**Background**

An integrator is fitting out a customer's fabrication shop where heavy weldments are turned by crane between passes. It needs a floor-standing tilt and turn welding positioner that presents each seam to a standing welder. The same machine will go to other sites, 60 a year in all.

**Goals**

- Carry 2,268 kg, with its centre of gravity 203 mm above the table face and up to 203 mm off the turning axis, in every position.
- Tilt from level to 135° forward within 45 s.
- Turn without end, both ways, at 0.1 to 1.0 rpm.
- Provide a table at least 800 mm square. Existing fixtures locate in a 105 mm centre bore and are held by M20 or 3/4 inch bolts anywhere from 150 to 500 mm from the centre.
- Set the level table face at 1,350 mm or lower and at 1,500 mm or higher, in steps of 200 mm at most. This happens a few times a year, unloaded.
- Return 800 A of welding current continuously.
- Hold both axes when power fails or the stop is pressed.

**Constraints**

- Floor space in any position: 2,300 by 1,600 mm, without the hand and foot controls.
- Mass: 2,000 kg at most, the limit of the forklift truck that unloads it.
- Floor: level concrete that may be drilled for M20 anchors.
- Supply: 480 V, three-phase, 60 Hz, through a 16 A IEC 60309 connector. Motors total 3 kW at most.
- Duty: one shift a day, turning under load for up to half of it.
- Environment: spatter, grinding dust, 5 to 35 °C.
- Electrical equipment to IEC 60204-1; live parts reached only with a tool.
- Works cost: US$20,000 at most.

The designer's answer:

## What 2,268 kg asks of two axes

The load weighs 2,268 × 9.81 = 22.2 kN. Turning it on edge takes 22.25 × 0.203 = 4.52 kN·m.

Tilt depends on my own layout, because everything between tilt axis and table face lengthens the lever. Deck, ring, disc, channels and plate come to 193 mm. With the offset downhill the lever is √(396² + 203²) = 445 mm, so the payload asks 9,900 N·m. I allow about 100 more for the moving weldments. Another 100 mm of stack would raise the payload's share to 11,900.

## Layout

The table turns on a cradle hung between two side plates on trunnions. The chassis behind carries the tilt drive and slides on two posts.

| Choice | Taken | Alternative at the brief's limits | Why it loses |
|---|---|---|---|
| Tilt drive | Gearmotor, pinion and toothed sector | Hydraulic cylinder on a 300 mm crank | At 135° its lever is 300 × cos 67.5° = 115 mm and the payload still asks 9.4 kN·m: 82 kN, plus a power pack |
| | | Reducer directly on the trunnion | It must give 10,000 N·m; the sector cuts that to 1,160 |
| Turn bearing | Slewing ring with internal teeth | Spindle in two bearings 150 mm apart | With the table on edge, the load 279 mm beyond the upper one puts 22.25 × (279 + 150)/150 = 64 kN on it, and it still needs a gear |
| Height | Crane and pins | Two powered screw columns | Two synchronised lifts for a few moves a year; the cost aim speaks against them |

## One gearmotor for both axes

A 1.5 kW motor gives 8.19 N·m at 1,750 rpm. Through 320:1 at 50 % efficiency that is 1,310 N·m. Using the same unit twice stays at 3 kW and saves a second set of spares.

| Axis | Needed | Gear ratio | Drive gives | At torque limit | Top speed |
|---|---|---|---|---|---|
| Tilt | 10,000 N·m | 163/18 | 11,200 | 13,000 | 3.6°/s |
| Turn | 4,519 N·m | 85/18 | 5,800 | 6,800 | 1.16 rpm |

The inverters' locked torque limit protects the gears. At 13,000 N·m the sector, with a pitch radius of 489 mm, sees 26.6 kN. Over 31.75 mm of face at module 6 that is about 300 MPa at its roots, and 450 MPa at the smaller pinion's (Lewis factors 0.46 and 0.31). Hence induction-hardened C45 for the sector and case-hardened 16MnCr5 for the pinions.

A flange bearing on the far side plate supports the tilt pinion. It sees almost 23 kN at the limit, about the static rating of its ball insert. The reducer then gives 1,310 × 1.15 = 1,507 N·m, 8 % over its rated 1,400, so the limit is there for jams and not for work.

## Trunnions that take weight and tooth force

I estimate 33 kN on the sector's side at rated load and 41 kN at the torque limit, still to be tested. Bought three-bolt units for a 60 mm shaft have ball inserts rated near 36 kN static. I cast the brackets instead and fit spherical roller bearings of 166 kN.

A jack screw under each bracket sets the gear mesh. Then the bracket is bolted, reamed and dowelled, with two dowels on the sector's side, where tooth force can lift it.

## Turning without end, with current through it

No cable goes to the table. Two 46 mm copper shoes press on the disc's underside, so current need not cross the balls and teeth. Each spring is squeezed from 68 to 49 mm at about 15.7 N/mm, giving 300 N. At 800 A each 120 mm² lead carries 400/120 = 3.3 A/mm².

Six M20 screws hold the disc to the ring. The load's worst moment there is 22.2 × √(0.279² + 0.203²) = 7.7 kN·m, about 12 kN on the worst screw with direct pull.

## Four heights on four pins

With the load furthest forward, the moment about the posts is 22.2 × (0.837 + 0.445) = 28.5 kN·m. The lifted machine adds about 5.7. Two pins a side, 225 mm apart, carry 34.2/(2 × 0.225) = 76 kN each, plus 8 kN of weight. I design for 118 kN to cover uneven sharing. In double shear a 40 mm pin then sees 47 MPa.

Welded sleeves spread this force into both walls of the post. Acetal pads only guide the chassis. They are shimmed to 3.7 mm of play a side, so the chassis can settle on its pins.

## Pieces at 60 a year

This volume pays for jigs and one casting pattern, but for no press tools.

| Pieces | Material | Process | What it asks of the shape |
|---|---|---|---|
| Side plates; front plate | S235 | Plasma or laser, brake | Tabs and slots locate the weldment |
| Posts | S355 | Saw, drill | One constant rectangular section |
| Deck, cheeks | S355 | Plasma; deck and far cheek milled after welding | 3 mm left to mill at the ring's seat |
| Trunnions | S355 | Turn | Spigot and collar for welding |
| Bearing housings | Ductile iron | Sand-cast, machine | Draft; one pattern for both hands |
| Sector | C45 | Plasma, mill, hob, harden | Half a wheel |
| Pinions | 16MnCr5 | Turn, hob, harden, grind | Same pinion twice |
| Pinion shafts, height pins | 42CrMo4 | Turn, mill | Plain steps |
| Table plate; disc | S355; S235 | Plasma, mill after welding | Flat faces, milled in sequence |
| Shoes; bushes and stud insulators | Copper; phenolic laminate | Turn | Round sections |
| Cabinet | DC01 | Laser, brake | Folded lips |

Gearmotors, slewing ring, bearings, switchgear, pendant and foot switch are bought.

## Cables and stopping

The turn motor's cable and the weld leads leave the cradle along the tilt axis, so tilting mainly twists them. They arch to a cleat on the front plate.

Two limit switches each open two contacts in turn. Beyond them the deck meets hard stops at −3° and 137°. The stop button drops the main contactor and both spring-applied brakes, and the worms are self-locking at rest.

## Assembly and service

1. Weld, stress-relieve cradle and table, machine their seats, paint.
2. Shim the pads, fit the tilt gearmotor and the lock screw with its spacer, lower the chassis over the posts and pin it.
3. Fit tilt shaft, pinion and support bearing.
4. Build up the cradle with sector, turn drive and ring. Lower it into the side plates' open slots.
5. Fit the trunnion brackets, set the mesh and dowel them.
6. Lower the table and drive its screws through the access holes.
7. Fit the weld shoes and cabinet, wire, set the torque limits and test the stops.

The tilt gearmotor comes out from below with the cradle in place. Its worm and brake are all that hold the tilt, so an M30 lock screw in the far side plate must take over first. A 40 mm spacer under its head keeps it clear of the sector. Without the spacer it reaches 29 mm into a hole there, with the table level, where a key also reaches all the gearmotor's screws. With the power off and the brake released, the motor's fan is turned by hand until the sector rests on the screw. The rated load left on the table asks 4,620 N·m with the weldments, so 12.2 kN at 380 mm, and bends the screw with about 180 MPa over a lever of 24 mm. Should someone start the tilt against it, the torque limit adds 13,000 N·m: 46.4 kN and 670 MPa, where class 10.9 yields at 900 and an M24 would see 1,360. Shoe, spring and bush come out downward as one.

## Check against the brief

| Target | Verdict |
|---|---|
| 2,268 kg at 203/203 mm | Both drives have the torque, tilt with 12 % in hand; at starting the worm passes only 0.38, but the inverters allow 150 % under 3 Hz: 8.19 × 1.5 × 320 × 0.38 × 163/18 × 0.95 = 12,850 N·m; the slewing ring's moment rating is to be confirmed, and the whole load path to be tested |
| 135° in 45 s | Met: 37 s |
| 0.1 to 1.0 rpm | Speeds met; motor heating at 0.1 rpm to be tested, as its fan hardly turns |
| Table and fixtures | Met: 914 mm square, 105 mm bore, bolts from 120 to 575 mm |
| Face height | Met: 1,191 to 1,671 mm in 160 mm steps |
| 800 A return | To be tested for temperature |
| Holding | Worms and brakes provided; stopping angle to be tested |
| Floor space | Met: 2,033 by 1,440 mm, with the table's sweep and the lifting ears included and the cabinet door shut |
| 2,000 kg | About 1,260 kg by adding up the pieces, 160 more than my first estimate. To be weighed |
| Supply, 3 kW | Met: two 1.5 kW motors; at rated load the inverters draw roughly 2 × 4 A from the mains, which with brakes at 0.6 and transformer at 0.3 makes about 9 A of the connector's 16 |
| Duty | Gear wear and motor temperature to be tested |
| Dust and 35 °C | Cabinet estimated 13 K warmer inside; to be tested |
| IEC 60204-1 | To be assessed; the cabinet opens only with a tool |
| US$20,000 | Not costed, so quotes are needed before release; pinned height, shared gearmotor and single pattern serve it |

Trade-offs I accept, except the finger trap at the sector, which stays open:

- The machine must be anchored before it is loaded, with M20 anchors in the skids' four 22 mm holes; their pull is still to be worked out. Tilted on the top step, the rated load would tip it on a 4° slope.
- The chassis leans about 6 mrad in its pin holes under load (estimate).
- The sector is greased and open, so spatter must be brushed off. Where its teeth run in behind the side plate's edge, low in front on the way forward and on top on the way back, they can shear a finger. A fixed sheet would only move the trap to its own edge, so before release both places need a trip bar that stops the tilt in time; its travel and its clearance to the tilting table have to be worked out. Until then this need is missed: the model still lacks both bars.
- On the lowest step the table's corner passes 338 mm above the floor, which limits overhanging work.

design.py (build123d, millimetres) builds the pieces and their assembly, and ends with product, the parts list, where each made piece names the folder of its shop programs. Its other words: bodies: what moves as one, the first standing still; joins: how the copies of a body hold; joints: a tree, each at 0 in the pose drawn; after: joints that move first; holds_by: the pair that keeps a setting, or hand, or load; lifts_off: kept on by its weight, or free to be pulled out; stops: copies that meet at the end of a range; couples: gears, screws, belts and cables; followers: pushed along until they touch; springs: their two ends; cables: drawn only; order: each copy with the way it comes from, and how far; show: about six seconds of the product at work; comes_out: pulls right out; beside: lies by the product; carries: the load of its use; yearly: how many are made in a year; spec: the ratings, loads, sizes and flows of such a product; turn: leaves its place by turning; drives: what moves each axis; tools: tool points with their payload; unit: two parts of one bought reducer or screw. Part 1 of 4:

FILE: design.py
"""Two-axis welding positioner for 2,268 kg: 135 degrees of geared tilt, endless table rotation, pinned height."""
from math import acos, atan2, cos, degrees, hypot, pi, radians, sin, sqrt, tan

from build123d import *


def polar(radius, angle, centre=(0, 0)):
    return (centre[0] + radius * cos(radians(angle)), centre[1] + radius * sin(radians(angle)))


def circle_of(count, radius, first=0, centre=(0, 0)):
    return [polar(radius, first + 360 * k / count, centre) for k in range(count)]


def turned(point, angle, centre=(0, 0)):
    return polar(hypot(*point), degrees(atan2(point[1], point[0])) + angle, centre)


# ---- Stock plate
SHEET, SHIM_T, STRIP_T, DOG_T, PLATE, CROSS_T, SKID_T, SIDE_T, DISC_T, TABLE_STOCK, CHEEK_T, DECK_T = 1.52, 1.9, 2.66, 4.76, 6.35, 9.53, 12.7, 15.88, 19.05, 25.4, 31.75, 38.1
AXIS_Z = 1158  # tilt axis, on the second height step
LEAD_IN = 1

# ---- Chassis
SIDE_Y = 565
SIDE_IN = SIDE_Y - SIDE_T
SIDE_NOSE_X, SIDE_NOSE_Z, SIDE_NOSE_R = -95, 1107, 40
SIDE_HEEL_X, SIDE_REAR_X, SIDE_BOTTOM, SIDE_TOP = 539, 1088, 374, 1214
TRUNNION_SLOT = 102  # open upward, behind the bearing
TOP_FRONT_X, TOP_OVERHANG = 540, 4
FRONT_X, FRONT_TOP, FRONT_KNEE, FRONT_ANGLE, FRONT_SKIRT = 466, 720, 505, 41, 160
FRONT_TAB_Z, TAB_H, TAB_PLAY, TAB_SLOT_W = 674, 44, 1, 12
FRONT_NOTCH_Y, FRONT_NOTCH_DROP = 300, 30
REAR_X, REAR_TAB_Z = 1078, (462, 1030)
REAR_WINDOW = (780, 580)  # behind the cabinet
PLATE_BEND_R = 8
EAR_X, EAR_REACH, EAR_ROOT, EAR_BEND_R, EAR_RELIEF = 1062, 108, 126, 25, (64, 9)
EYE_X, EYE_Z, EYE_REACH, EYE_ROOT, EYE_R, EYE_HOLE, EYE_T = 180, 1158, 84, 110, 47, 60, SKID_T
JACK_W, JACK_H, JACK_L, JACK_TOP = 38.1, 25.4, 36, 1068  # plumb under the tilt axis
STOP_CENTRE, STOP_ANGLE, STOP_BOLTS = (271, 13), -32, 72
STOP_L, STOP_W, STOP_H, STOP_MITRE = 96, 50.8, 63.5, 15

# ---- Base and height steps
POST_X, POST_W, POST_D, POST_R, POST_FOOT, POST_PLAY = 837, 431.8, 114.3, 25, 45, 2.5
POST_WALL = 4.76
SLEEVE_D, SLEEVE_WALL, SLEEVE_HOLE, SLEEVE_L = 48.3, 5, 48.5, POST_D  # 1 1/2 inch pipe; it spreads a pin's 118 kN into both walls
SLEEVE_BEVEL = 3.5  # the sleeve's groove weld fills it, and is ground flush
POST_Y = SIDE_IN - POST_PLAY - POST_D / 2
STEP, PIN_Z, PIN_SPAN, PIN_D, PIN_HOLE, PIN_CHAMFER = 160, 460, 225, 40, 40.5, 2
OVERTRAVEL = 8  # below the lowest step, so that its pins always go in; then the top plate lands on the posts
POST_TOP = SIDE_TOP - STEP - OVERTRAVEL
POST_ROWS = [PIN_Z + k * STEP for k in range(4)]
PIN_ROWS = (POST_ROWS[0], POST_ROWS[-1])
PIN_X = (POST_X - PIN_SPAN / 2, POST_X + PIN_SPAN / 2)
GUIDE_BOTTOM, GUIDE_TOP, GUIDE_BEND_R = 380, 1010, 12
GUIDE_WINDOW, GUIDE_WINDOW_Z = (380, 300), sum(PIN_ROWS) / 2  # it leaves 70 of plate for each pin to bear on
LIP_W, LIP_DROP, LIP_L, LIP_ANGLE = 260, 12, 40, 30  # leads the post into the guide
SLIDE_T, SLIDE_W, SLIDE_L, SLIDE_RAMP, SLIDE_Z = 4.76, 50.8, 618, 60, (GUIDE_BOTTOM + GUIDE_TOP) / 2  # acetal; on the top step 338 of it is on the post, which can't lock below a friction of 0.3
SLIDE_PLAY, SLIDE_SINK = 3.7, 0.5  # shims from 0 to 4 thick set this play on the post as rolled; it lets the chassis settle on its pins, so that the pads only guide
SLIDE_SCREWS = [(k - 1.5) * 186 for k in range(4)]
GUIDE_HALF = POST_W / 2 + SLIDE_PLAY + SLIDE_T + SHIM_T
GUIDE_DEPTH = POST_D + 2 * POST_PLAY + PLATE
GUIDE_Y = SIDE_IN - GUIDE_DEPTH
CROSS_PIN_D, CROSS_HOLE, DETENT, PULL_RING, PULL_RING_WIRE, CROSS_HOLE_OFF, PIN_PROUD = 6.3, 6.5, 0.6, 62, 4, 7, 22
KEEPER_LEG, KEEPER_T, KEEPER_L, KEEPER_EDGE = 19.05, 3, 265, 15  # an angle over each row of holes; its edge lies in the pins' necks
PIN_INSIDE, PIN_NOSE, PIN_NECK_D, PIN_NECK_L, PIN_TAPER = 34, 11, 28, 11, 5  # half a turn from outside brings the flat on the nose under the keeper
PIN_L = SIDE_Y - GUIDE_Y + PIN_INSIDE + PIN_PROUD
RING_PIN_AT = PIN_L - PIN_PROUD + CROSS_HOLE_OFF
PACKER_T, PACKER_H, PACKER_L, PACKER_DROP = 22.225, 38.1, 380, 3
SKID_IN = POST_Y + POST_D / 2 + PACKER_T
SKID_Y = SKID_IN + SKID_T
SKID_NOSE_X, SKID_TAIL_X, SKID_H, SKID_W, SKID_BEND_R = -250, 1150, 175, 143, 22
SKID_NOSE_H, SKID_NOSE_L, SKID_TAIL_CUT, SKID_NOTCH_H = 93, 196, 35, 62
ANCHOR_D, ANCHOR_END, ANCHOR_IN = 22, 45, 105  # for the site's M20 floor anchors, without which the machine isn't loaded: the rated load, tilted, tips it on a slope of 4 degrees
CROSS_X = (POST_X - POST_W / 2 - CROSS_T, POST_X + POST_W / 2)
CROSS_TAB = 9

# ---- Cradle, measured from the tilt axis
CHEEK_Y, CHEEK_X, CHEEK_UP, CHEEK_DOWN, CHEEK_CORNER = 476, 203, 72, 166, 34
CHEEK_OUT = CHEEK_Y + CHEEK_T
CHEEK_CLEAR = (110, -40)  # the near cheek's rear corner passes the stop block
DECK_TIP, DECK_TIP_R = 472, 100
DECK_WINDOW, DRIVE_PAD_R, CLEAT_PAD_R, WINDOW_CORNER = 610, 140, 42, 25  # for the grease brush and the gearmotor's key
SEAT_DEPTH = 3  # the ring's seats on deck and disc are milled this deep after welding
JOURNAL_D, COLLAR_D, TRUNNION_END, SHAFT_PLAY = 60, 70, 656, 0.03
CHEEK_BORE = 50
SHOULDER_Y = 560

# ---- Trunnion bearings; z = 0 is the side plate's outer face
UNIT_D, UNIT_H, UNIT_FOOT, UNIT_ANGLE = 150, 44, 20, -38  # three-bolt bracket; the play of its bolts and the jack screw set the tilt mesh
UNIT_BOLTS, UNIT_ROOT, UNIT_LOBE = [(84, 35), (132, 0), (84, -35)], (20, 22), 20
UNIT_HOLES = [turned(p, UNIT_ANGLE, (0, AXIS_Z)) for p in UNIT_BOLTS]
UNIT_DRAFT, UNIT_BLEND, UNIT_SPOT_D, UNIT_SPOT = 1.5, 3, 29, 1.5
UNIT_FLAT, UNIT_FLAT_W, UNIT_FLAT_H, UNIT_FLAT_R = 72, 40, 32, 8  # the jack screw's whole head bears here, with 44 kN at most under the rated load
UNIT_DOWEL, UNIT_DOWEL_D, UNIT_DOWEL_L = (112, 21), 12, 35  # solid; reamed through bracket and side plate once the mesh is set
UNIT_DOWEL_M6, UNIT_DOWEL_HOLE = 0.012, UNIT_DOWEL_D - 0.02  # m6 in an undersize reamed hole, so that every pin is tight
NEAR_DOWELS = [UNIT_DOWEL]
FAR_DOWELS = [UNIT_DOWEL, (UNIT_DOWEL[0], -UNIT_DOWEL[1])]  # the pair holds the sector's side when the tooth force lifts it off its jack screw
ROLLER_D_OUT, ROLLER_W, ROLLER_Z = 110, 34, 4  # H7 seat of a sealed 22212: weight and tooth force put 33 kN on the sector's side, 41 at the drive's peak
ROLLER_TOP, ROLLER_RIM_D, UNIT_LIP_D = ROLLER_Z + ROLLER_W, 69, 100
UNIT_NIPPLE_Z, UNIT_NIPPLE_R, UNIT_NIPPLE_TAP = ROLLER_Z + ROLLER_W / 2, 74.6, 12  # over the outer ring's grease groove
TRUNNION_SPACER_L, TRUNNION_SPACER_BORE = SIDE_Y + ROLLER_Z - SHOULDER_Y, 60.5  # each is faced to suit the weldments: they centre the sector on its pinion and leave 0.3 of end play
LOCK_D, LOCK_L, LOCK_NOSE, LOCK_SCREW_Z, LOCK_SCREWS = 78, 22, 2, 14, (0, 120)

# ---- Spur gears
MODULE, PRESSURE_ANGLE, HOB_TIP_R, BACKLASH = 6, 20, 1.2, 0.2  # backlash of each gear
SECTOR_TEETH = 163  # on the full circle
PINION_TEETH, RING_TEETH, PINION_W = 18, 85, 55
SECTOR_R, PINION_R = MODULE * (SECTOR_TEETH / 2 + 1), MODULE * (PINION_TEETH / 2 + 1)
SECTOR_EDGE, SECTOR_HUB_R, SECTOR_EYE, SECTOR_EYE_D = 10, 65, (-238, -248), 44
SECTOR_SCREWS = [(-178, -140), (0, -140), (178, -140), (-178, -45), (178, -45)]
SECTOR_DOWELS, SECTOR_DOWEL_D = [(-90, -100), (90, -100)], 16  # spring pins, 33 kN on each
TILT_LOCK, TILT_LOCK_D, TILT_LOCK_L, TILT_LOCK_HOLE = (340, -170), 30, 80, 35  # without its spacer, this screw holds the sector while the tilt gearmotor is out; 46 kN at most
TILT_LOCK_BLOCK_W, TILT_LOCK_BORE, TILT_LOCK_SPACER_D, TILT_LOCK_SPACER_L = 70, 31, 50, 40  # block and side plate are tapped in one pass after welding
BEAD_ROOM = 10  # round the trunnion's weld
TILT_PINION_ANGLE = -360 * 8.5 / SECTOR_TEETH  # in the ninth gap below the horizontal
TILT_PINION = polar(MODULE * (SECTOR_TEETH + PINION_TEETH) / 2, TILT_PINION_ANGLE, (0, AXIS_Z))
TURN_PINION_ANGLE = 234
TURN_PINION = polar(MODULE * (RING_TEETH - PINION_TEETH) / 2, TURN_PINION_ANGLE)
TILT_RANGE = 135
LEVEL_STOP, FORWARD_STOP = -3, TILT_RANGE + 2  # if both contacts of a limit switch fail, the deck lands here on the drive plate's nose, before the table can meet anything
NOSE_FROM, NOSE_TO, STOP_FACE = 190, 260, FORWARD_STOP - 180
NOSE = [polar(radius, angle, (0, AXIS_Z)) for radius, angle in ((NOSE_TO, LEVEL_STOP), (NOSE_FROM, LEVEL_STOP), (NOSE_FROM, STOP_FACE), (NOSE_TO, STOP_FACE))]
STOP_SHIFT = turned(STOP_CENTRE, -STOP_FACE)[1] - CHEEK_DOWN - STOP_W / 2  # at the forward stop the near cheek lies flat on the stop block as well
STOP_THREADS = circle_of(2, STOP_BOLTS / 2, STOP_ANGLE - STOP_FACE)

# ---- Gearmotor, the same on both axes; z = 0 is its flange face
MOTOR_RPM, PRE_STAGE, WORM_RATIO = 1750, 6.4, 50
SUN_R, PLANET_R = 10, 22
TILT_MOTOR_ANGLE = -67.5  # it hangs down, so that its cowl comes off below the chassis and bares the brake
FLANGE_D, FLANGE_T, FLANGE_PCD, SPIGOT_D, SPIGOT_H, NECK_D = 250, 21, 215, 180, 4, 196  # IEC 60072 face flange FT215, with eight M12
FLANGE_HOLES = circle_of(8, FLANGE_PCD / 2, -22.5)
TILT_BOLTS = [turned((x, -y), TILT_MOTOR_ANGLE) for x, y in FLANGE_HOLES[::2]]
TURN_BOLTS = FLANGE_HOLES[:5]  # those that the ring leaves open; they carry torque only
CASE_X, CASE_Y, CASE_Z, CASE_BOSS_D, CASE_BOSS_H = (-123, 127), (-190, 105), (-228, -70), 170, 42
WORM_Y, WORM_Z, WORM_D, WHEEL_D = -108, -149, 40, 174
MOTOR_X, FRAME_L, FRAME_D, FIN_D, ROTOR_D, BRAKE_L, COWL_W, MOTOR_END = 190, 225, 166, 198, 89, 60, 204, 555
TERMINAL_X, TERMINAL_OUT = 275, 165
BORE, HOLLOW_D, HOLLOW_L = 50, 70, 226
KEY_W, KEY_H, KEY_SEAT, KEYWAY_TO, KEYWAY_R, KEY_SHORT, KEY_LONG = 14, 9, 5.5, 28.8, 0.6, 50, 140  # DIN 6885 A
SHAFT_COLLAR_D, SHAFT_TAIL, SHAFT_TAP, SHAFT_DRILL, SHAFT_SHORT = 62, HOLLOW_L - 2, 32, 40, 1
END_WASHER_D, END_WASHER_HOLE = 70, 17.5
DRIVE_Y = GUIDE_Y - SIDE_T
DRIVE_PLATE = [(690, 850), (690, SIDE_TOP), (TOP_FRONT_X, SIDE_TOP), *NOSE, (420, 850)]
TILT_COLLAR, TURN_COLLAR, SPACER_L, SPACER_BORE = 93, 7, 13, 50.5
SHAFT_FLOAT = 3  # the support bearing locates the tilt shaft, which floats this far each way in the reducer
TURN_BEARING_D, TURN_BEARING_W, TURN_BEARING_FIT = 90, 28, 0.01  # sealed 22210, k5 on the shaft and free to slide in the deck's H7 bore; it takes the tooth force off the reducer
TURN_PINION_Z = TURN_COLLAR + TURN_BEARING_W + SPACER_L
SUPPORT_W, SUPPORT_BOLTS, SUPPORT_HOLE, SUPPORT_FOOT, SUPPORT_H, SUPPORT_L = 143, 111, 16, 16, 40, 52  # UCF210 flange unit
PINION_HOLE, KEY_HOLE, PILOT_DEPTH = 126, 22, SPIGOT_H + 1
PLUG_D, PLUG_PITCH, PLUG_L, PLUG_HEAD, PLUG_KEY = 30, 1.5, 14, (36, 6), 17  # DIN 908, on its 2 mm ring; they shut the holes through which the gearmotor's screws are driven
GUARD_R, GUARD_ROUND, GUARD_ARC, GUARD_L, GUARD_CLOSED = 64, 358, 260, SIDE_IN - GUIDE_Y, CHEEK_OUT - 5 - GUIDE_Y
SUPPORT_HOLES = circle_of(4, SUPPORT_BOLTS / sqrt(2), 0, TILT_PINION)
SUPPORT_INSERT_Y = DRIVE_Y + TILT_COLLAR + PINION_W + SPACER_L
HOOD_HALF, HOOD_H, HOOD_REACH, HOOD_FOOT, HOOD_CORNER = 93, 91, 245, 80, 45  # round the turn pinion, 5 from the ring's teeth and the disc's bore
HOOD_HOLES = [(-160, -22), (-160, 22)]  # a key reaches them through the table's centre hole
HOOD_SCREWS = [turned(p, TURN_PINION_ANGLE, TURN_PINION) for p in HOOD_HOLES]
TILT_END, TURN_END = TILT_COLLAR + PINION_W + SPACER_L + SUPPORT_L - SHAFT_SHORT, TURN_PINION_Z + PINION_W - SHAFT_SHORT

# ---- Slewing ring and table
RING_D, RING_H, OUTER_H = 720, 82, 62
RACE_D, RACE_GAP, BALL_D, BALLS, INNER_LIFT, RING_BORE_DEPTH = 628, 6, 22, 48, 16, 17
RING_SCREWS = circle_of(16, 341, 11.25)
BUTTON_D, BUTTON_H, BUTTON_PIN_D, BUTTON_PIN_L, BUTTON_PRESS, BUTTON_CHAMFER = 35, 28, 20, 25, 0.05, 2  # the pin is knurled
BUTTON_GAP = 1.2  # the buttons guide the ring down, and leave it room to be shifted into mesh
BUTTONS = circle_of(8, (RING_D + BUTTON_D) / 2 + BUTTON_GAP, 22.5)
NIPPLE_ANGLES, NIPPLE_Z = (48, 138, 228, 318), 30
RING_Z = AXIS_Z + DECK_T - SEAT_DEPTH
DISC_D, DISC_BORE = 914, 500
DISC_SEAT_D = 890  # one milled face is the ring's seat and the weld shoes' track
TABLE_W, TABLE_T, TABLE_CORNER, TABLE_ANGLE = 914, 18.5, 38, 13
PILOT_D, ACCESS_D, SLOT_W, SLOT_FROM, SLOT_TO, SLOT_CORNER = 105, 50, 22, 110, 586, 4  # slots for M20 or 3/4 inch bolts
SLOT_ANGLES = (45, 135, 225, 315)
TABLE_PCD = 572
TABLE_SCREWS = circle_of(6, TABLE_PCD / 2, 30)
TABLE_DOWELS, TABLE_DOWEL_D, TABLE_DOWEL_HOLE = circle_of(2, TABLE_PCD / 2), 12, 13  # spring pins that bring the screw holes into line
CHANNEL_W, CHANNEL_H, CHANNEL_FROM, CHANNEL_TO = 76.2, 41.275, 70, 592
SEAT_Z = RING_Z + RING_H
DISC_Z = SEAT_Z - SEAT_DEPTH
CHANNEL_Z = DISC_Z + DISC_T
TABLE_Z = CHANNEL_Z + CHANNEL_H
FACE_Z = TABLE_Z + TABLE_T

# ---- Weld return
SHOES = [polar(415, angle) for angle in (97, 83)]  # two copper shoes, 500 A each
SHOE_D, SHOE_H, SHOE_STEM, SHOE_SCREW, SHOE_THREAD, SHOE_LIFT, SHOE_GIVE = 46, 20, 25, 16, 30, 5, 4
SHOE_PLAY, SHOE_CHAMFER, SHOE_RELIEF, TOMMY_HOLE = 0.15, 2, (13, 3.15), 8
BUSH_D, BUSH_PLAY, BUSH_FLANGE_D, BUSH_FLANGE_H, BUSH_ABOVE, BUSH_NOSE_D = 50, 0.3, 80, 10, 10, 31  # shoe, spring and bush come out downward as one
BUSH_SCREWS, DECK_TAP, DECK_DRILL = circle_of(2, 33), 12, 16
SPRING_D, SPRING_WIRE, SPRING_FREE, SPRING_COILS = 43, 4.5, 68, 4  # 300 N on a new shoe, 220 on a worn one
SPRING_Z = AXIS_Z + DECK_T + BUSH_ABOVE
SPRING_L = SEAT_Z - SHOE_H - SPRING_Z
SHOE_L = SEAT_Z - (AXIS_Z - BUSH_FLANGE_H - SHOE_LIFT)  # face to the shoulder that the stop washer meets
WELD_STUD, STUD_D, STUD_L, STUD_HOLE = (-300, 435), 20, 110, 28.5  # copper; insulated, so that no weld current finds the bearings or the earth wire
INSULATOR_D, INSULATOR_T, INSULATOR_NECK, INSULATOR_NECK_L, INSULATOR_BORE = 49, 8, 28, 3, 20.5
CLEAT_AT, CLEAT_FRONT, CLEAT_H, CONDUIT_D, WELD_LEAD_D = (0, 70), (-57, 659), 34, 22, 20
CLEAT_LANES = [(20, CONDUIT_D), (-20, WELD_LEAD_D), (-46, WELD_LEAD_D)]

# ---- Limit switches
DOG_L, DOG_REACH, DOG_W, DOG_SLOT, DOG_DEEP, DOG_SHALLOW, DOG_BEND_R = 88, 45, 82, (54, 11), 45, 22, 5
FORWARD_DOG = (-390, -60)
SWITCH_W, SWITCH_L, SWITCH_HEAD, SWITCH_SCREWS = 42, 120, 18, [(15, -30), (-15, -90)]  # screws on 30 x 60, as in EN 50041
LEVER_L, ROLLER_D, LEVER_TRIP, LEVER_OFF, LEVER_T, PAD_T, PAD_W = 82, 19, 10, 7, 8, 19.05, 44.45
LEVEL_SWITCH = (348, -420)
FORWARD_SWITCH_ANGLE = -32.6
FORWARD_SWITCH = polar(525, FORWARD_SWITCH_ANGLE)
LEVEL_LEVER_ANGLE = degrees(atan2(LEVEL_SWITCH[1], LEVEL_SWITCH[0])) + 180 + LEVER_TRIP
LEVEL_ROLLER = polar(LEVER_L, LEVEL_LEVER_ANGLE, LEVEL_SWITCH)
LEVEL_DOG_ANGLE = -46
LEVEL_DOG = turned((DOG_T / 2 - DOG_REACH, (DOG_W + ROLLER_D) / 2), LEVEL_DOG_ANGLE, LEVEL_ROLLER)
SWITCHES = [(LEVEL_SWITCH, 0), (FORWARD_SWITCH, FORWARD_SWITCH_ANGLE + 90)]
SWITCH_HOLES = [turned(p, angle, (x, z + AXIS_Z)) for (x, z), angle in SWITCHES for p in SWITCH_SCREWS]

# ---- Cabinet; its places are (y, z)
CABINET_X, CABINET_Z, CABINET_H, CABINET_D = REAR_X + PLATE, 795, 610, 254
CABINET_W, CABINET_LIP, SHEET_BEND_R = 914, 22, 2
CABINET_BOTTOM = CABINET_Z - CABINET_H / 2
CABINET_SCREWS = [(y, CABINET_Z + z) for y in (-420, 420) for z in (-255, 255)]
DOOR_GAP, DOOR_D = 10, 16
GASKET_W, GASKET_T, GASKET_SQUEEZE = 16, 5, 1.6
COLLAR_W, COLLAR_H, COLLAR_DEEP = CABINET_W - 2 * CABINET_LIP + 10, CABINET_H - 2 * CABINET_LIP + 10, DOOR_GAP + DOOR_D - SHEET - GASKET_T + GASKET_SQUEEZE
DOOR_X = CABINET_X + CABINET_D + DOOR_GAP + DOOR_D
HINGE_D, HINGE_L, KNUCKLE_L, KNUCKLE_GAP, HINGE_Z = 14, 44, 32, 0.5, (CABINET_Z - 212, CABINET_Z + 212)
HINGE_PIN_D, HINGE_NECK_D, HINGE_NECK_L = 8, 5.6, 5  # a set screw runs in the pin's neck, so that the door comes off only with a key
HINGE_AT = (CABINET_X + CABINET_D + 2, -CABINET_W / 2 - 9)
LATCH_Y, LATCH_HOLE = 410, 22.5
GLAND_HOLE, SMALL_GLAND_HOLE, GLAND_Z = 32.5, 16.5, 545
BACK_GLANDS, BACK_SMALL_GLAND = (-77, 120, 40), 320  # turn motor, tilt motor, level switch; forward switch
FLOOR_X, PENDANT_GLAND_Y, INLET_Y, PEDAL_GLAND_Y = 170, -180, 360, -40
INLET_W, INLET_T, INLET_BACK, INLET_HOLE, INLET_PITCH = 75, 6, 25, 55, 60  # flange of an IEC 60309 inlet
DISCONNECT_AT, DISCONNECT_HOLE = (150, 900), 22.5  # on the far wall: from the back, and height
PANEL_W, PANEL_H, PANEL_Z, STANDOFF_L, STANDOFF_D = 720, 420, 845, 12, 8.7
PANEL_SCREWS = [(y, PANEL_Z + z) for y in (-340, 340) for z in (-190, 190)]
PANEL_FACE = CABINET_X + STANDOFF_L + PLATE
RAIL_L, RAIL_SCREWS, RAILS = 440, 410, [(135, 940), (-20, 730)]  # EN 60715 top-hat rail, 35 x 7.5
INVERTERS, INVERTER_FEET, TRANSFORMER_AT, TRANSFORMER_FEET = [(-150, 920), (-280, 920)], (80, 186), (265, 730), (70, 96)  # tilt and turn
CHASSIS_EARTH, CABINET_EARTH, DOOR_EARTH = (-425, 720), (-388, 720), (380, -95)  # the last from the door's middle
EARTH_TOOTH, EARTH_T, EARTH_TAIL = 0.7, 1, 24


def corners(centre, size):
    return [(centre[0] + i * size[0] / 2, centre[1] + j * size[1] / 2) for i in (-1, 1) for j in (-1, 1)]


PANEL_TAPPED = [(y + s * RAIL_SCREWS / 2, z) for y, z in RAILS for s in (-1, 1)] + [foot for spot in INVERTERS for foot in corners(spot, INVERTER_FEET)] + corners(TRANSFORMER_AT, TRANSFORMER_FEET)
INLET_SCREWS = corners((0, 0), (INLET_PITCH, INLET_PITCH))

# ---- Pendant and foot switch, on the floor
PENDANT_AT, PENDANT_ANGLE, PENDANT_SEAM, PENDANT_DECK = (-772, -410), -55, 42, 92
PENDANT_ROWS = [(0, 48, 28, 84, 3), (5, 66, 18, 97, 4), (15, 83, 9, 107, 5), (32, 95, 2, 113, 6), (60, 102, 0, 116, 6), (345, 102, 0, 110, 6),
                (380, 100, 6, 113, 9), (420, 97, 20, 122, 13), (448, 94, 31, 131, 15), (456, 89, 34, 130, 15), (460, 80, 37, 126, 13)]  # x, width, bottom, top, lean
PENDANT_FIRST, PENDANT_PITCH, BOOT_Z, BOOT_L, BOOT_RISE = 92, 58, 98, 135, 24
PEDAL_AT = (1330, -90)

# ---- Standard fasteners: across flats, head height, and so on, by thread size
HEXAGON = {5: (8, 3.5, 4.7), 6: (10, 4, 5.2), 8: (13, 5.3, 6.8), 10: (16, 6.4, 8.4), 12: (18, 7.5, 10.8), 14: (21, 8.8, 12.8), 16: (24, 10, 14.8), 20: (30, 12.5, 18), 30: (46, 18.7, 25.6)}
SOCKET = {4: (7, 3), 5: (8.5, 4), 6: (10, 5), 16: (24, 14)}
COUNTERSINK = {5: (11.2, 3), 12: (26.88, 8), 16: (33.6, 10), 20: (40.3, 12)}  # ISO 10642
CLEARANCE = {4: 4.5, 5: 5.5, 6: 6.6, 10: 11, 12: 13.5, 14: 15.5, 16: 17.5, 20: 22}
M6_WASHER, M16_WASHER, M20_WASHER, M10_LOCK, M16_LOCK = (6.4, 12, 1.6), (17, 30, 3), (21, 37, 3), (10.7, 21, 2.5), (17, 25.4, 3.4)  # bore, outside, thickness
DECK_SINK = 1.5  # the gearmotor's screws reach 1.5 diameters into its iron flange
ON_BASE = (Align.CENTER, Align.CENTER, Align.MIN)
HANGING = (Align.CENTER, Align.CENTER, Align.MAX)
CORNER = (Align.MIN, Align.MIN, Align.MIN)


# ======== Sketches that several pieces use

def bent_section(plane, middle_line, thickness, radius):
    """Section of a folded plate, from the corners of its middle line."""
    with BuildSketch(plane) as section:
        with BuildLine():
            FilletPolyline(*middle_line, radius=radius + thickness / 2)
        trace(line_width=thickness)
    return section.sketch


def half_section(*points):
    """Half of a round piece, as (radius, height)."""
    with BuildSketch(Plane.XZ) as section:
        Polygon(*points, align=None)
    return section.sketch


def involute(teeth, thickness, start_r, tip_r):
    """A flank as (radius, degrees from the tooth's middle); thickness is measured on the pitch circle."""
    pitch_r, alpha = MODULE * teeth / 2, radians(PRESSURE_ANGLE)
    start_r = max(start_r, pitch_r * cos(alpha))
    radii = [start_r + (tip_r - start_r) * f for f in (0, 0.1, 0.25, 0.5, 0.75, 1)]
    rolls = [acos(min(1, pitch_r * cos(alpha) / r)) for r in radii]
    return [(r, degrees(thickness / (2 * pitch_r) + tan(alpha) - alpha - tan(beta) + beta)) for r, beta in zip(radii, rolls)]


def root_fillet(teeth):
    """What the hob's rounded tip leaves between root and flank, in the same terms."""
    pitch_r, alpha, depth = MODULE * teeth / 2, radians(PRESSURE_ANGLE), 1.25 * MODULE - HOB_TIP_R
    aside = (pi * MODULE / 2 + BACKLASH) / 2 - depth * tan(alpha) - HOB_TIP_R / cos(alpha)
    points = []
    for normal in map(radians, (90, 70, 55, 42, 32, 25)):
        rolled = depth / tan(normal)
        x, y = rolled + HOB_TIP_R * cos(normal), pitch_r - depth - HOB_TIP_R * sin(normal)
        points.append((hypot(x, y), 180 / teeth - degrees((aside - rolled) / pitch_r + atan2(x, y))))
    return points


def gear_outline(teeth, *curves):
    """Teeth all round, one of them on +x; the curves run from root to tip."""
    (root_r, foot), (tip_r, tip), pitch = curves[0][0], curves[-1][-1], 360 / teeth
    with BuildLine() as tooth:
        for side in (-1, 1):
            for curve in curves:
                Spline(*[polar(r, side * half) for r, half in curve])
        ThreePointArc(polar(tip_r, -tip), (tip_r, 0), polar(tip_r, tip))
        ThreePointArc(polar(root_r, foot), polar(root_r, pitch / 2), polar(root_r, pitch - foot))
    return Face(Wire([edge.rotate(Axis.Z, k * pitch) for k in range(teeth) for edge in tooth.edges()]))


def spur_teeth(teeth):
    root = root_fillet(teeth)
    flank = involute(teeth, pi * MODULE / 2 - BACKLASH, root[-1][0] + HOB_TIP_R, MODULE * (teeth / 2 + 1))
    return gear_outline(teeth, root, [root[-1], *flank])


def at_height(points, z):
    return [(x, y, z) for x, y in points]


# ======== Base

def make_near_skid():
    length, middle = SKID_TAIL_X - SKID_NOSE_X, SKID_T / 2
    with BuildPart() as skid:
        extrude(bent_section(Plane.YZ.offset(SKID_NOSE_X), [(SKID_W, middle), (middle, middle), (middle, SKID_H)], SKID_T, SKID_BEND_R), length, dir=(1, 0, 0))
        with BuildSketch(Plane.XZ):
            Polygon((SKID_NOSE_X, SKID_NOSE_H), (SKID_NOSE_X + SKID_NOSE_L, SKID_H), (SKID_NOSE_X, SKID_H), align=None)
            Polygon((SKID_TAIL_X, SKID_H - SKID_TAIL_CUT), (SKID_TAIL_X, SKID_H), (SKID_TAIL_X - SKID_TAIL_CUT, SKID_H), align=None)
            with Locations((CROSS_X[1] + CROSS_T / 2, SKID_H)):
                Rectangle(CROSS_T + 3 * TAB_PLAY, 2 * SKID_NOTCH_H)
        extrude(amount=-SKID_T, mode=Mode.SUBTRACT)
        with Locations((SKID_NOSE_X + ANCHOR_END, ANCHOR_IN), (SKID_TAIL_X - ANCHOR_END, ANCHOR_IN)):
            Hole(ANCHOR_D / 2)
    return skid.part


def make_far_skid():
    with BuildPart() as skid:
        add(mirror(make_near_skid(), Plane.XZ, mode=Mode.PRIVATE))
    return skid.part


def cross_member(tabs):
    with BuildPart() as member:
        with BuildSketch() as plate:
            with Locations((0, (SKID_H + SKID_T) / 2)):
                Rectangle(2 * SKID_IN, SKID_H - SKID_T)
            chamfer(plate.vertices().group_by(Axis.Y)[0], SKID_BEND_R)  # clears the skid's bend
            if tabs:
                with Locations((0, SKID_H)):
                    Rectangle(2 * (SKID_IN + CROSS_TAB), SKID_NOTCH_H - TAB_PLAY, align=(Align.CENTER, Align.MAX))
        extrude(amount=CROSS_T)
    return member.part


def make_front_cross_member():
    return cross_member(tabs=False)


def make_rear_cross_member():
    return cross_member(tabs=True)


def make_post():
    with BuildPart() as post:
        with BuildSketch(Plane.XY.offset(POST_FOOT)):
            RectangleRounded(POST_W, POST_D, POST_R)
            RectangleRounded(POST_W - 2 * POST_WALL, POST_D - 2 * POST_WALL, POST_R - POST_WALL, mode=Mode.SUBTRACT)
        extrude(amount=POST_TOP - POST_FOOT)
        with Locations(*[Plane((x - POST_X, side * POST_D / 2, z), z_dir=(0, side, 0)) for side in (-1, 1) for x in PIN_X for z in POST_ROWS]):
            CounterSinkHole(SLEEVE_HOLE / 2, SLEEVE_HOLE / 2 + SLEEVE_BEVEL, POST_R, counter_sink_angle=90)
    return post.part


def make_pin_sleeve():
    """It goes right through both walls of the post."""
    with BuildPart() as sleeve:
        Cylinder(SLEEVE_D / 2, SLEEVE_L)
        Hole(PIN_HOLE / 2)
    return sleeve.part


def make_packer():
    with BuildPart() as packer:
        Box(PACKER_L, PACKER_T, PACKER_H)
    return packer.part


def make_height_pin():
    r, neck, neck_end = PIN_D / 2, PIN_NECK_D / 2, PIN_NOSE + PIN_NECK_L
    with BuildPart() as pin:
        revolve(half_section((0, 0), (r - PIN_CHAMFER, 0), (r, PIN_TAPER), (r, PIN_NOSE), (neck, PIN_NOSE), (neck, neck_end), (r, neck_end + r - neck),
                             (r, PIN_L - PIN_CHAMFER), (r - PIN_CHAMFER, PIN_L), (0, PIN_L)), Axis.Z)
        with Locations((0, -neck, 0)):
            Box(PIN_D, r, PIN_NOSE, align=(Align.CENTER, Align.MAX, Align.MIN), mode=Mode.SUBTRACT)
        with Locations(Plane((0, 0, RING_PIN_AT), z_dir=(0, 1, 0))):
            Hole(CROSS_HOLE / 2)
    return pin.part


def make_ring_pin():
    """The pull ring of a height pin. Its shank stands along y through the pin, and a sprung ball catches below the cross hole."""
    reach = PIN_PROUD - CROSS_HOLE_OFF + PULL_RING_WIRE / 2 + 0.2
    with BuildPart() as pin:
        with Locations(Plane.XZ.offset(-PIN_D / 2)):
            Cylinder(CROSS_PIN_D / 2, PIN_D + 9, align=ON_BASE)
        with Locations((0, PIN_D / 2, -5)):
            Box(10, 8, reach + 8, align=(Align.CENTER, Align.MIN, Align.MIN))
        with Locations((0, PIN_D / 2 + 4 - PULL_RING / 2, reach)):
            Torus(PULL_RING / 2, PULL_RING_WIRE / 2)
        with Locations((0, -PIN_D / 2 - 1.6, CROSS_HOLE / 2 + DETENT - 2)):
            Sphere(2)
    return pin.part


# ======== Chassis; plates that stand along the skids are drawn in (x, z), those across them in (y, z)

STOP_HOLES = circle_of(2, STOP_BOLTS / 2, STOP_ANGLE, (STOP_CENTRE[0], STOP_CENTRE[1] + AXIS_Z))
DRIVE_HOLES = [(TILT_PINION[0] + x, TILT_PINION[1] + z) for x, z in TILT_BOLTS]
SIDE_PIN_HOLES = [(x, z) for x in PIN_X for z in PIN_ROWS]
NEAR_DOWEL_HOLES, FAR_DOWEL_HOLES = ([turned(spot, UNIT_ANGLE, (0, AXIS_Z)) for spot in dowels] for dowels in (NEAR_DOWELS, FAR_DOWELS))
SLIDE_HOLES = [(end * (GUIDE_HALF + PLATE), SLIDE_Z + z, POST_Y - GUIDE_Y) for end in (-1, 1) for z in SLIDE_SCREWS]


def eye_outline(plane, reach, root):
    """A lifting eye that stands on the plane's y axis and reaches along its x axis."""
    lean = degrees(atan2(root / 2, -reach) - acos(EYE_R / hypot(reach, root / 2)))
    upper, lower = polar(EYE_R, lean, (reach, 0)), polar(EYE_R, -lean, (reach, 0))
    with BuildSketch(plane) as eye:
        with BuildLine():
            Polyline(upper, (0, root / 2), (0, -root / 2), lower)
            ThreePointArc(lower, (reach + EYE_R, 0), upper)
        make_face()
        with Locations((reach, 0)):
            Circle(EYE_HOLE / 2, mode=Mode.SUBTRACT)
    return eye.sketch


def side_plate(holes):
    """Its upper rear corner is bent outward, toward +z, as a lifting ear."""
    foot, bend_x, bend_z = SIDE_TOP - EAR_ROOT, EAR_X - EAR_BEND_R, SIDE_T + EAR_BEND_R
    with BuildPart() as side:
        with BuildSketch() as plate:
            Polygon((SIDE_NOSE_X, SIDE_TOP), (SIDE_NOSE_X, SIDE_NOSE_Z), (SIDE_HEEL_X, SIDE_BOTTOM), (SIDE_REAR_X, SIDE_BOTTOM), (SIDE_REAR_X, foot), (bend_x, foot), (bend_x, SIDE_TOP), align=None)
            fillet(plate.vertices().group_by(Axis.X)[0].sort_by(Axis.Y)[-1], SIDE_NOSE_R)
            fillet(plate.vertices().group_by(Axis.Y)[0].sort_by(Axis.X)[0], 20)
            with Locations((SIDE_REAR_X, foot - EAR_RELIEF[1] / 2)):
                SlotOverall(2 * EAR_RELIEF[0], EAR_RELIEF[1], mode=Mode.SUBTRACT)
            with Locations((0, AXIS_Z + TRUNNION_SLOT)):
                SlotCenterToCenter(2 * TRUNNION_SLOT, TRUNNION_SLOT, rotation=90, mode=Mode.SUBTRACT)
            with Locations(*[(SIDE_REAR_X, z) for z in REAR_TAB_Z]):
                Rectangle(2 * (SIDE_REAR_X - REAR_X), TAB_H + 2 * TAB_PLAY, mode=Mode.SUBTRACT)
            with Locations((FRONT_X + PLATE / 2, FRONT_TAB_Z)):
                SlotCenterToCenter(TAB_H, TAB_SLOT_W, rotation=90, mode=Mode.SUBTRACT)
        extrude(amount=SIDE_T)
        with BuildSketch(Plane.YZ.offset(bend_x)):
            with Locations((foot, 0)):
                Rectangle(EAR_ROOT, SIDE_T, align=CORNER[:2])
        revolve(axis=Axis((bend_x, 0, bend_z), (0, -1, 0)), revolution_arc=90)
        extrude(eye_outline(Plane((EAR_X, foot + EAR_ROOT / 2, bend_z), x_dir=(0, 0, 1), z_dir=(1, 0, 0)), EAR_REACH - EAR_BEND_R, EAR_ROOT), SIDE_T, dir=(1, 0, 0))
        for places, diameter in [(SIDE_PIN_HOLES, PIN_HOLE), (UNIT_HOLES, 14)] + holes:
            with Locations(*places):
                Hole(diameter / 2)
    return side.part


def make_near_side_plate():
    return side_plate([(STOP_HOLES, CLEARANCE[12]), (NEAR_DOWEL_HOLES, UNIT_DOWEL_HOLE)])


def make_far_side_plate():
    plate = side_plate([([TILT_PINION], PINION_HOLE), (SUPPORT_HOLES, 14), (DRIVE_HOLES, PLUG_D), (SWITCH_HOLES, CLEARANCE[5]), (FAR_DOWEL_HOLES, UNIT_DOWEL_HOLE), ([from_axis(TILT_LOCK)], TILT_LOCK_D)])
    with BuildPart() as side:
        add(mirror(plate, Plane.YZ, mode=Mode.PRIVATE))
    return side.part


def make_front_plate():
    knee = (FRONT_KNEE, PLATE / 2)
    slope = 180 - FRONT_ANGLE
    with BuildPart() as front:
        extrude(bent_section(Plane.YZ, [(FRONT_TOP, PLATE / 2), knee, polar(FRONT_SKIRT, slope, knee)], PLATE, PLATE_BEND_R), SIDE_IN, both=True)
        with Locations((0, FRONT_TAB_Z)):
            Box(2 * SIDE_Y - 8, TAB_H, PLATE, align=ON_BASE)
        skirt = Plane((0, *knee), x_dir=(1, 0, 0), z_dir=(0, *polar(1, slope - 90)))
        with BuildSketch(skirt) as notch:  # the switch conduit passes here
            with Locations((FRONT_NOTCH_Y, -FRONT_NOTCH_DROP)):
                Rectangle(SIDE_IN, FRONT_SKIRT, align=(Align.MIN, Align.MAX))
            fillet(notch.vertices(), 20)
        extrude(amount=PLATE, both=True, mode=Mode.SUBTRACT)
        with Locations(CLEAT_FRONT):
            Hole(3)
    return front.part


def make_rear_plate():
    with BuildPart() as rear:
        with BuildSketch():
            with Locations((0, (SIDE_TOP + SIDE_BOTTOM) / 2)):
                Rectangle(2 * SIDE_IN, SIDE_TOP - SIDE_BOTTOM)
            with Locations(*[(0, z) for z in REAR_TAB_Z]):
                Rectangle(2 * SIDE_Y - 8, TAB_H)
            with Locations((0, CABINET_Z)):
                RectangleRounded(*REAR_WINDOW, 30, mode=Mode.SUBTRACT)
        extrude(amount=PLATE)
        with Locations(*CABINET_SCREWS, CHASSIS_EARTH):
            Hole(3)
        with Locations(WELD_STUD):
            Hole(STUD_HOLE / 2)
    return rear.part


def make_top_plate():
    with BuildPart() as top:
        with BuildSketch():
            RectangleRounded(SIDE_REAR_X - TOP_FRONT_X, 2 * (SIDE_Y + TOP_OVERHANG), 4)
        extrude(amount=PLATE)
    return top.part


def make_post_guide():
    half = GUIDE_HALF + PLATE / 2
    with BuildPart() as guide:
        line = [(-half, GUIDE_DEPTH), (-half, PLATE / 2), (half, PLATE / 2), (half, GUIDE_DEPTH)]
        extrude(bent_section(Plane.XZ.offset(-GUIDE_BOTTOM), line, PLATE, GUIDE_BEND_R), GUIDE_TOP - GUIDE_BOTTOM, dir=(0, 1, 0))
        knee = (GUIDE_BOTTOM - LIP_DROP, PLATE / 2)
        extrude(bent_section(Plane.YZ, [(GUIDE_BOTTOM, PLATE / 2), knee, polar(LIP_L, 180 + LIP_ANGLE, knee)], PLATE, GUIDE_BEND_R), LIP_W / 2, both=True)
        with BuildSketch():
            with Locations(*[(x - POST_X, z) for x, z in SIDE_PIN_HOLES]):
                Circle(PIN_HOLE / 2)
            with Locations((0, GUIDE_WINDOW_Z)):
                RectangleRounded(*GUIDE_WINDOW, 40)
        extrude(amount=PLATE, mode=Mode.SUBTRACT)
        with Locations(*[Plane(spot, z_dir=(spot[0], 0, 0)) for spot in SLIDE_HOLES]):
            Hole(2.5, PLATE)
    return guide.part


def make_guide_pad():
    half, ramp = SLIDE_L / 2, SLIDE_T / 2 * tan(radians(SLIDE_RAMP))
    with BuildPart() as pad:
        with BuildSketch(Plane.XZ):
            Polygon((0, -half - ramp), (SLIDE_T, ramp - half), (SLIDE_T, half - ramp), (0, half + ramp), align=None)
        extrude(amount=SLIDE_W / 2, both=True)
        with Locations(*[Plane((SLIDE_T, 0, z), z_dir=(1, 0, 0)) for z in SLIDE_SCREWS]):
            CounterSinkHole(CLEARANCE[5] / 2, COUNTERSINK[5][0] / 2 + SLIDE_SINK, counter_sink_angle=90)
    return pad.part


def make_pad_shim():
    with BuildPart() as shim:
        Box(GUIDE_TOP - GUIDE_BOTTOM, SLIDE_W, SHIM_T, align=ON_BASE)
        with Locations(*[(x, 0) for x in SLIDE_SCREWS]):
            Hole(CLEARANCE[5] / 2)
    return shim.part


def make_pin_keeper():
    with BuildPart() as keeper:
        with BuildSketch(Plane.YZ):
            Rectangle(KEEPER_LEG, KEEPER_T, align=CORNER[:2])
            Rectangle(KEEPER_T, KEEPER_LEG, align=CORNER[:2])
        extrude(amount=KEEPER_L / 2, both=True)
    return keeper.part


def make_drive_plate():
    """It carries the tilt gearmotor; its nose is the hard stop at both ends of the tilt."""
    with BuildPart() as plate:
        with BuildSketch():
            Polygon(*DRIVE_PLATE, align=None)
        extrude(amount=SIDE_T)
        with Locations(TILT_PINION):
            Hole(PINION_HOLE / 2)
        with Locations((*TILT_PINION, SIDE_T)):
            Hole(SPIGOT_D / 2, PILOT_DEPTH)
        chamfer(plate.edges().filter_by(GeomType.CIRCLE).sort_by(Axis.Z)[-1], LEAD_IN)
        with Locations(*[Plane((x, y, 0), z_dir=(0, 0, -1)) for x, y in DRIVE_HOLES]):
            CounterSinkHole(CLEARANCE[12] / 2, COUNTERSINK[12][0] / 2, counter_sink_angle=90)
    return plate.part


def make_pinion_guard():
    """Rolled round the tilt pinion, with a notch for the sector; it also ties the drive plate to the side plate."""
    outside = GUARD_R + PLATE
    with BuildPart() as guard:
        for length, arc in ((GUARD_CLOSED, GUARD_ROUND), (GUARD_L, GUARD_ARC)):
            start = (GUARD_ROUND - arc) / 2
            (x, z), (u, w) = polar(outside, start - 90, (0, outside)), polar(1, start)
            with BuildSketch(Plane((x, 0, z), x_dir=(0, 1, 0), z_dir=(u, 0, w))):
                Rectangle(length, PLATE, align=CORNER[:2])
            revolve(axis=Axis((0, 0, outside), (0, -1, 0)), revolution_arc=arc)
    return guard.part


def make_front_eye():
    with BuildPart() as eye:
        extrude(eye_outline(Plane.XY, EYE_REACH, EYE_ROOT), EYE_T, dir=(0, 0, 1))
    return eye.part


def make_jack_block():
    with BuildPart() as block:
        Box(JACK_W, JACK_L, JACK_H, align=HANGING)
        with Locations((0, 0)):
            Hole(6)
    return block.part


def make_tilt_lock_block():
    with BuildPart() as block:
        Box(TILT_LOCK_BLOCK_W, TILT_LOCK_BLOCK_W, TABLE_STOCK, align=ON_BASE)
        Hole(TILT_LOCK_D / 2)
    return block.part


def make_tilt_lock_spacer():
    """It keeps the lock screw out of the sector."""
    with BuildPart() as spacer:
        Cylinder(TILT_LOCK_SPACER_D / 2, TILT_LOCK_SPACER_L, align=ON_BASE)
        Hole(TILT_LOCK_BORE / 2)
    return spacer.part


STOP_TAP, STOP_DRILL = 24, 30


def make_stop_block():
    x, y, mitre = STOP_L / 2, STOP_W / 2, STOP_W / 2 * tan(radians(STOP_MITRE))
    with BuildPart() as block:
        with BuildSketch():
            with Locations((0, -STOP_SHIFT)):
                Polygon((-x - mitre, -y), (x, -y), (x, y), (mitre - x, y), align=None)
        extrude(amount=-STOP_H)
        with Locations(*STOP_THREADS):
            Hole(6, STOP_TAP)
            Hole(5.1, STOP_DRILL)
    return block.part


def make_switch_pad():
    with BuildPart() as pad:
        with Locations((0, SWITCH_HEAD)):
            Box(PAD_W, SWITCH_L, PAD_T, align=(Align.CENTER, Align.MAX, Align.MIN))
        with Locations(*SWITCH_SCREWS):
            Hole(CLEARANCE[5] / 2)
    return pad.part


# ======== Cradle

SEAT_R = (RACE_D / 2 - 2, RING_D / 2 + 1)
GEARMOTOR_HOLES = [(TURN_PINION[0] + x, TURN_PINION[1] + y) for x, y in TURN_BOLTS]
DECK_TAPPED = [CLEAT_AT] + [(shoe[0] + x, shoe[1] + y) for shoe in SHOES for x, y in BUSH_SCREWS]  # from below


def deck_window():
    """Open inside the ring, but for the tongue that carries the gearmotor and the cable cleat."""
    with BuildSketch() as tongue:
        with Locations(TURN_PINION, polar(DECK_WINDOW / 2, TURN_PINION_ANGLE)):
            Circle(DRIVE_PAD_R)
        with Locations(CLEAT_AT):
            Circle(CLEAT_PAD_R)
        make_hull()
    with BuildSketch() as window:
        Circle(DECK_WINDOW / 2)
        add(tongue.sketch, mode=Mode.SUBTRACT)
        fillet(window.vertices().sort_by_distance((*polar(DECK_WINDOW, TURN_PINION_ANGLE), 0))[:2], WINDOW_CORNER)
    return window.sketch

def make_deck():
    window = deck_window()
    with BuildPart() as deck:
        with BuildSketch() as plate:
            Polygon((-DECK_TIP, 0), (-CHEEK_X, -CHEEK_Y), (CHEEK_X, -CHEEK_Y), (DECK_TIP, 0), (CHEEK_X, CHEEK_Y), (-CHEEK_X, CHEEK_Y), align=None)
            fillet(plate.vertices().filter_by(lambda v: abs(v.Y) < 1), DECK_TIP_R)
            add(window, mode=Mode.SUBTRACT)
        extrude(amount=DECK_T)
        with BuildSketch(Plane.XY.offset(DECK_T)):
            Circle(SEAT_R[1])
            Circle(SEAT_R[0], mode=Mode.SUBTRACT)
        extrude(amount=-SEAT_DEPTH, mode=Mode.SUBTRACT)
        for places, diameter in [([TURN_PINION], TURN_BEARING_D), (RING_SCREWS, 16), (BUTTONS, BUTTON_PIN_D), (SHOES, BUSH_D)]:
            with Locations(*places):
                Hole(diameter / 2)
        with Locations(TURN_PINION):
            Hole(SPIGOT_D / 2, PILOT_DEPTH)
        chamfer(deck.edges(Select.LAST).filter_by(GeomType.CIRCLE).sort_by(Axis.Z)[0], LEAD_IN)
        with Locations(*[Plane((x, y, 0), z_dir=(0, 0, -1)) for x, y in DECK_TAPPED], *at_height(HOOD_SCREWS, DECK_T)):
            Hole(3, DECK_TAP)
            Hole(2.5, DECK_DRILL)
        with Locations(*at_height(GEARMOTOR_HOLES, DECK_T)):
            CounterSinkHole(CLEARANCE[12] / 2, COUNTERSINK[12][0] / 2 + DECK_SINK, counter_sink_angle=90)
    return deck.part


def cheek(rear_corner, holes):
    with BuildPart() as plate:
        with BuildSketch() as outline:
            Polygon((-CHEEK_X, CHEEK_UP), (-CHEEK_X, -CHEEK_DOWN), *rear_corner, (CHEEK_X, CHEEK_UP), align=None)
            chamfer(outline.vertices().group_by(Axis.Y)[-1], CHEEK_CORNER)
        extrude(amount=CHEEK_T)
        for places, diameter in [([(0, 0)], CHEEK_BORE)] + holes:
            with Locations(*places):
                Hole(diameter / 2)
    return plate.part


def make_near_cheek():
    return cheek([(CHEEK_CLEAR[0], -CHEEK_DOWN), (CHEEK_X, CHEEK_CLEAR[1])], [])


def make_far_cheek():
    """Its outer face, on z = 0, carries the sector: it is milled after welding, in the set-up of the trunnion's bore."""
    return cheek([(CHEEK_X, -CHEEK_DOWN)], [(SECTOR_SCREWS, 16), (SECTOR_DOWELS, SECTOR_DOWEL_D)])


TRUNNION_STEPS = [(CHEEK_BORE - 2 * SHAFT_PLAY, CHEEK_T), (COLLAR_D - 2 * SHAFT_PLAY, SHOULDER_Y - CHEEK_OUT), (JOURNAL_D - SHAFT_PLAY, TRUNNION_END - SHOULDER_Y)]


def stepped_section(steps, start=0):
    """Diameters in a row, the second one the largest, with lead-ins at the ends and on the collar."""
    points, z = [], start
    for diameter, length in steps:
        points += [(diameter / 2, z), (diameter / 2, z + length)]
        z += length
    for k, way in ((len(points) - 1, -1), (3, -1), (0, 1)):
        r, edge = points[k]
        points[k:k + 1] = [(r - LEAD_IN, edge), (r, edge + way * LEAD_IN)][::way]
    return half_section((0, start), *points, (0, z))


def make_trunnion():
    with BuildPart() as trunnion:
        revolve(stepped_section(TRUNNION_STEPS, -CHEEK_T), Axis.Z)
    return trunnion.part


def make_ring_button():
    pin, head = (BUTTON_PIN_D + BUTTON_PRESS) / 2, BUTTON_D / 2
    with BuildPart() as button:
        revolve(half_section((0, -BUTTON_PIN_L), (pin - LEAD_IN, -BUTTON_PIN_L), (pin, LEAD_IN - BUTTON_PIN_L), (pin, 0), (head, 0),
                             (head, BUTTON_H - BUTTON_CHAMFER), (head - BUTTON_CHAMFER, BUTTON_H), (0, BUTTON_H)), Axis.Z)
    return button.part


SECTOR_KEY_HOLE = min(((x, z - AXIS_Z) for x, z in DRIVE_HOLES), key=lambda spot: hypot(*spot))  # with the table level, a key reaches the gearmotor's inner screw


def sector_outline(wheel):
    """The lower half of a wheel, with a hub round the trunnion."""
    with BuildSketch() as outline:
        add(wheel)
        with Locations((0, -SECTOR_EDGE)):
            Rectangle(3 * SECTOR_R, 2 * SECTOR_R, align=(Align.CENTER, Align.MIN), mode=Mode.SUBTRACT)
        Circle(SECTOR_HUB_R)
        fillet(outline.vertices().filter_by(lambda v: abs(v.X) < 2 * SECTOR_HUB_R and abs(v.Y + SECTOR_EDGE) < 0.01), 8)
    return outline.sketch


def make_sector():
    with BuildPart() as sector:
        extrude(sector_outline(spur_teeth(SECTOR_TEETH)), CHEEK_T, dir=(0, 0, 1))
        for places, diameter in [([(0, 0)], COLLAR_D), ([SECTOR_EYE], SECTOR_EYE_D), (SECTOR_DOWELS, SECTOR_DOWEL_D), ([SECTOR_KEY_HOLE], KEY_HOLE), ([FORWARD_DOG, LEVEL_DOG], 10), ([TILT_LOCK], TILT_LOCK_HOLE)]:
            with Locations(*places):
                Hole(diameter / 2)
        with Locations((0, 0, CHEEK_T)):
            Hole(COLLAR_D / 2 + BEAD_ROOM, BEAD_ROOM)
        with Locations(*[Plane((x, y, 0), z_dir=(0, 0, -1)) for x, y in SECTOR_SCREWS]):
            CounterSinkHole(CLEARANCE[16] / 2, COUNTERSINK[16][0] / 2, counter_sink_angle=90)
    return sector.part


def switch_dog(depth):
    flange = DOG_REACH - DOG_T / 2
    with BuildPart() as dog:
        extrude(bent_section(Plane.XZ, [(DOG_REACH - DOG_L, DOG_T / 2), (flange, DOG_T / 2), (flange, depth)], DOG_T, DOG_BEND_R), DOG_W / 2, both=True)
        with BuildSketch():
            SlotOverall(*DOG_SLOT, rotation=90)
        extrude(amount=DOG_T, mode=Mode.SUBTRACT)
    return dog.part


def make_forward_dog():
    return switch_dog(DOG_DEEP)


def make_level_dog():
    return switch_dog(DOG_SHALLOW)


# ======== Trunnion bearings

def bracket_casting():
    """One pattern serves both sides."""
    with BuildPart() as casting:
        with BuildSketch():
            Polygon((UNIT_ROOT[0], -UNIT_ROOT[1]), *UNIT_BOLTS[::-1], UNIT_ROOT, align=None)
            offset(amount=UNIT_LOBE)
        extrude(amount=UNIT_FOOT + UNIT_SPOT, taper=UNIT_DRAFT)
        fillet(casting.edges().group_by(Axis.Z)[-1], UNIT_BLEND)
        Cone(UNIT_D / 2, UNIT_D / 2 - UNIT_H * tan(radians(UNIT_DRAFT)), UNIT_H, align=ON_BASE, rotation=(0, 0, 180))
        fillet(casting.edges(Select.NEW), UNIT_BLEND)
        fillet(casting.edges().group_by(Axis.Z)[-1], 2 * UNIT_BLEND)
    return casting.part


def jack_side(hand):
    """The way to the jack screw, in the bracket; hand is -1 on the far side."""
    return -hand * (90 + UNIT_ANGLE)


def bearing_housing(hand, dowels):
    """The bearing goes in from the back, up to the lip."""
    seat, lip = ROLLER_D_OUT / 2, UNIT_LIP_D / 2
    with BuildPart() as housing:
        add(bracket_casting())
        revolve(half_section((0, 0), (seat + LEAD_IN, 0), (seat, LEAD_IN), (seat, ROLLER_TOP), (lip, ROLLER_TOP), (lip, UNIT_H), (0, UNIT_H)), Axis.Z, mode=Mode.SUBTRACT)
        with BuildSketch():
            with Locations(polar(UNIT_FLAT + UNIT_FLAT_W / 2, jack_side(hand))):
                RectangleRounded(UNIT_FLAT_W, UNIT_FLAT_W, UNIT_FLAT_R, rotation=jack_side(hand))
        extrude(amount=UNIT_FLAT_H, mode=Mode.SUBTRACT)
        with Locations(*at_height(UNIT_BOLTS, UNIT_H)):
            CounterBoreHole(CLEARANCE[14] / 2, UNIT_SPOT_D / 2, UNIT_H - UNIT_FOOT)
        with Locations(*dowels):
            Hole(UNIT_DOWEL_HOLE / 2)
        with Locations(Plane((-UNIT_NIPPLE_R, 0, UNIT_NIPPLE_Z), z_dir=(-1, 0, 0))):
            Hole(4, UNIT_NIPPLE_TAP)
            Hole(3.5, UNIT_D / 4)
    return housing.part


def make_near_bearing_housing():
    return bearing_housing(1, NEAR_DOWELS)


def make_far_bearing_housing():
    return bearing_housing(-1, FAR_DOWELS)


def make_trunnion_spacer():
    with BuildPart() as spacer:
        Cylinder(ROLLER_RIM_D / 2, TRUNNION_SPACER_L, align=ON_BASE)
        Hole(TRUNNION_SPACER_BORE / 2)
    return spacer.part


def make_lock_collar():
    """Its nose keeps the bearing's inner ring against the spacer."""
    bore, nose, r = JOURNAL_D / 2, ROLLER_RIM_D / 2, LOCK_D / 2
    with BuildPart() as collar:
        revolve(half_section((bore + LEAD_IN, 0), (nose, 0), (nose, LOCK_NOSE), (r, LOCK_NOSE), (r, LOCK_L - 2 * LEAD_IN), (r - 2 * LEAD_IN, LOCK_L), (bore + LEAD_IN, LOCK_L),
                             (bore, LOCK_L - LEAD_IN), (bore, LEAD_IN)), Axis.Z)
        with Locations(*[Plane((0, 0, LOCK_SCREW_Z), z_dir=(*polar(1, angle), 0)) for angle in LOCK_SCREWS]):
            Cylinder(4, r, align=ON_BASE, mode=Mode.SUBTRACT)
    return collar.part


# ======== Pinions and their shafts

def make_pinion():
    with BuildPart() as pinion:
        extrude(spur_teeth(PINION_TEETH), PINION_W)
        bore = BORE / 2
        revolve(half_section((0, 0), (bore + LEAD_IN, 0), (bore, LEAD_IN), (bore, PINION_W - LEAD_IN), (bore + LEAD_IN, PINION_W), (0, PINION_W)), Axis.Z, mode=Mode.SUBTRACT)
        with BuildSketch():
            RectangleRounded(2 * KEYWAY_TO, KEY_W, KEYWAY_R)
        extrude(amount=PINION_W, mode=Mode.SUBTRACT)
    return pinion.part


SEAT_D = BORE - SHAFT_PLAY
# Each shaft: its diameters and their lengths from the reducer's end, where it starts, and where its pinion sits
TILT_SHAFT_SIZES = ([(SEAT_D, HOLLOW_L + 2 * SHAFT_FLOAT), (SHAFT_COLLAR_D, TILT_COLLAR - SHAFT_FLOAT), (SEAT_D, TILT_END - TILT_COLLAR)], -HOLLOW_L - SHAFT_FLOAT, TILT_COLLAR)
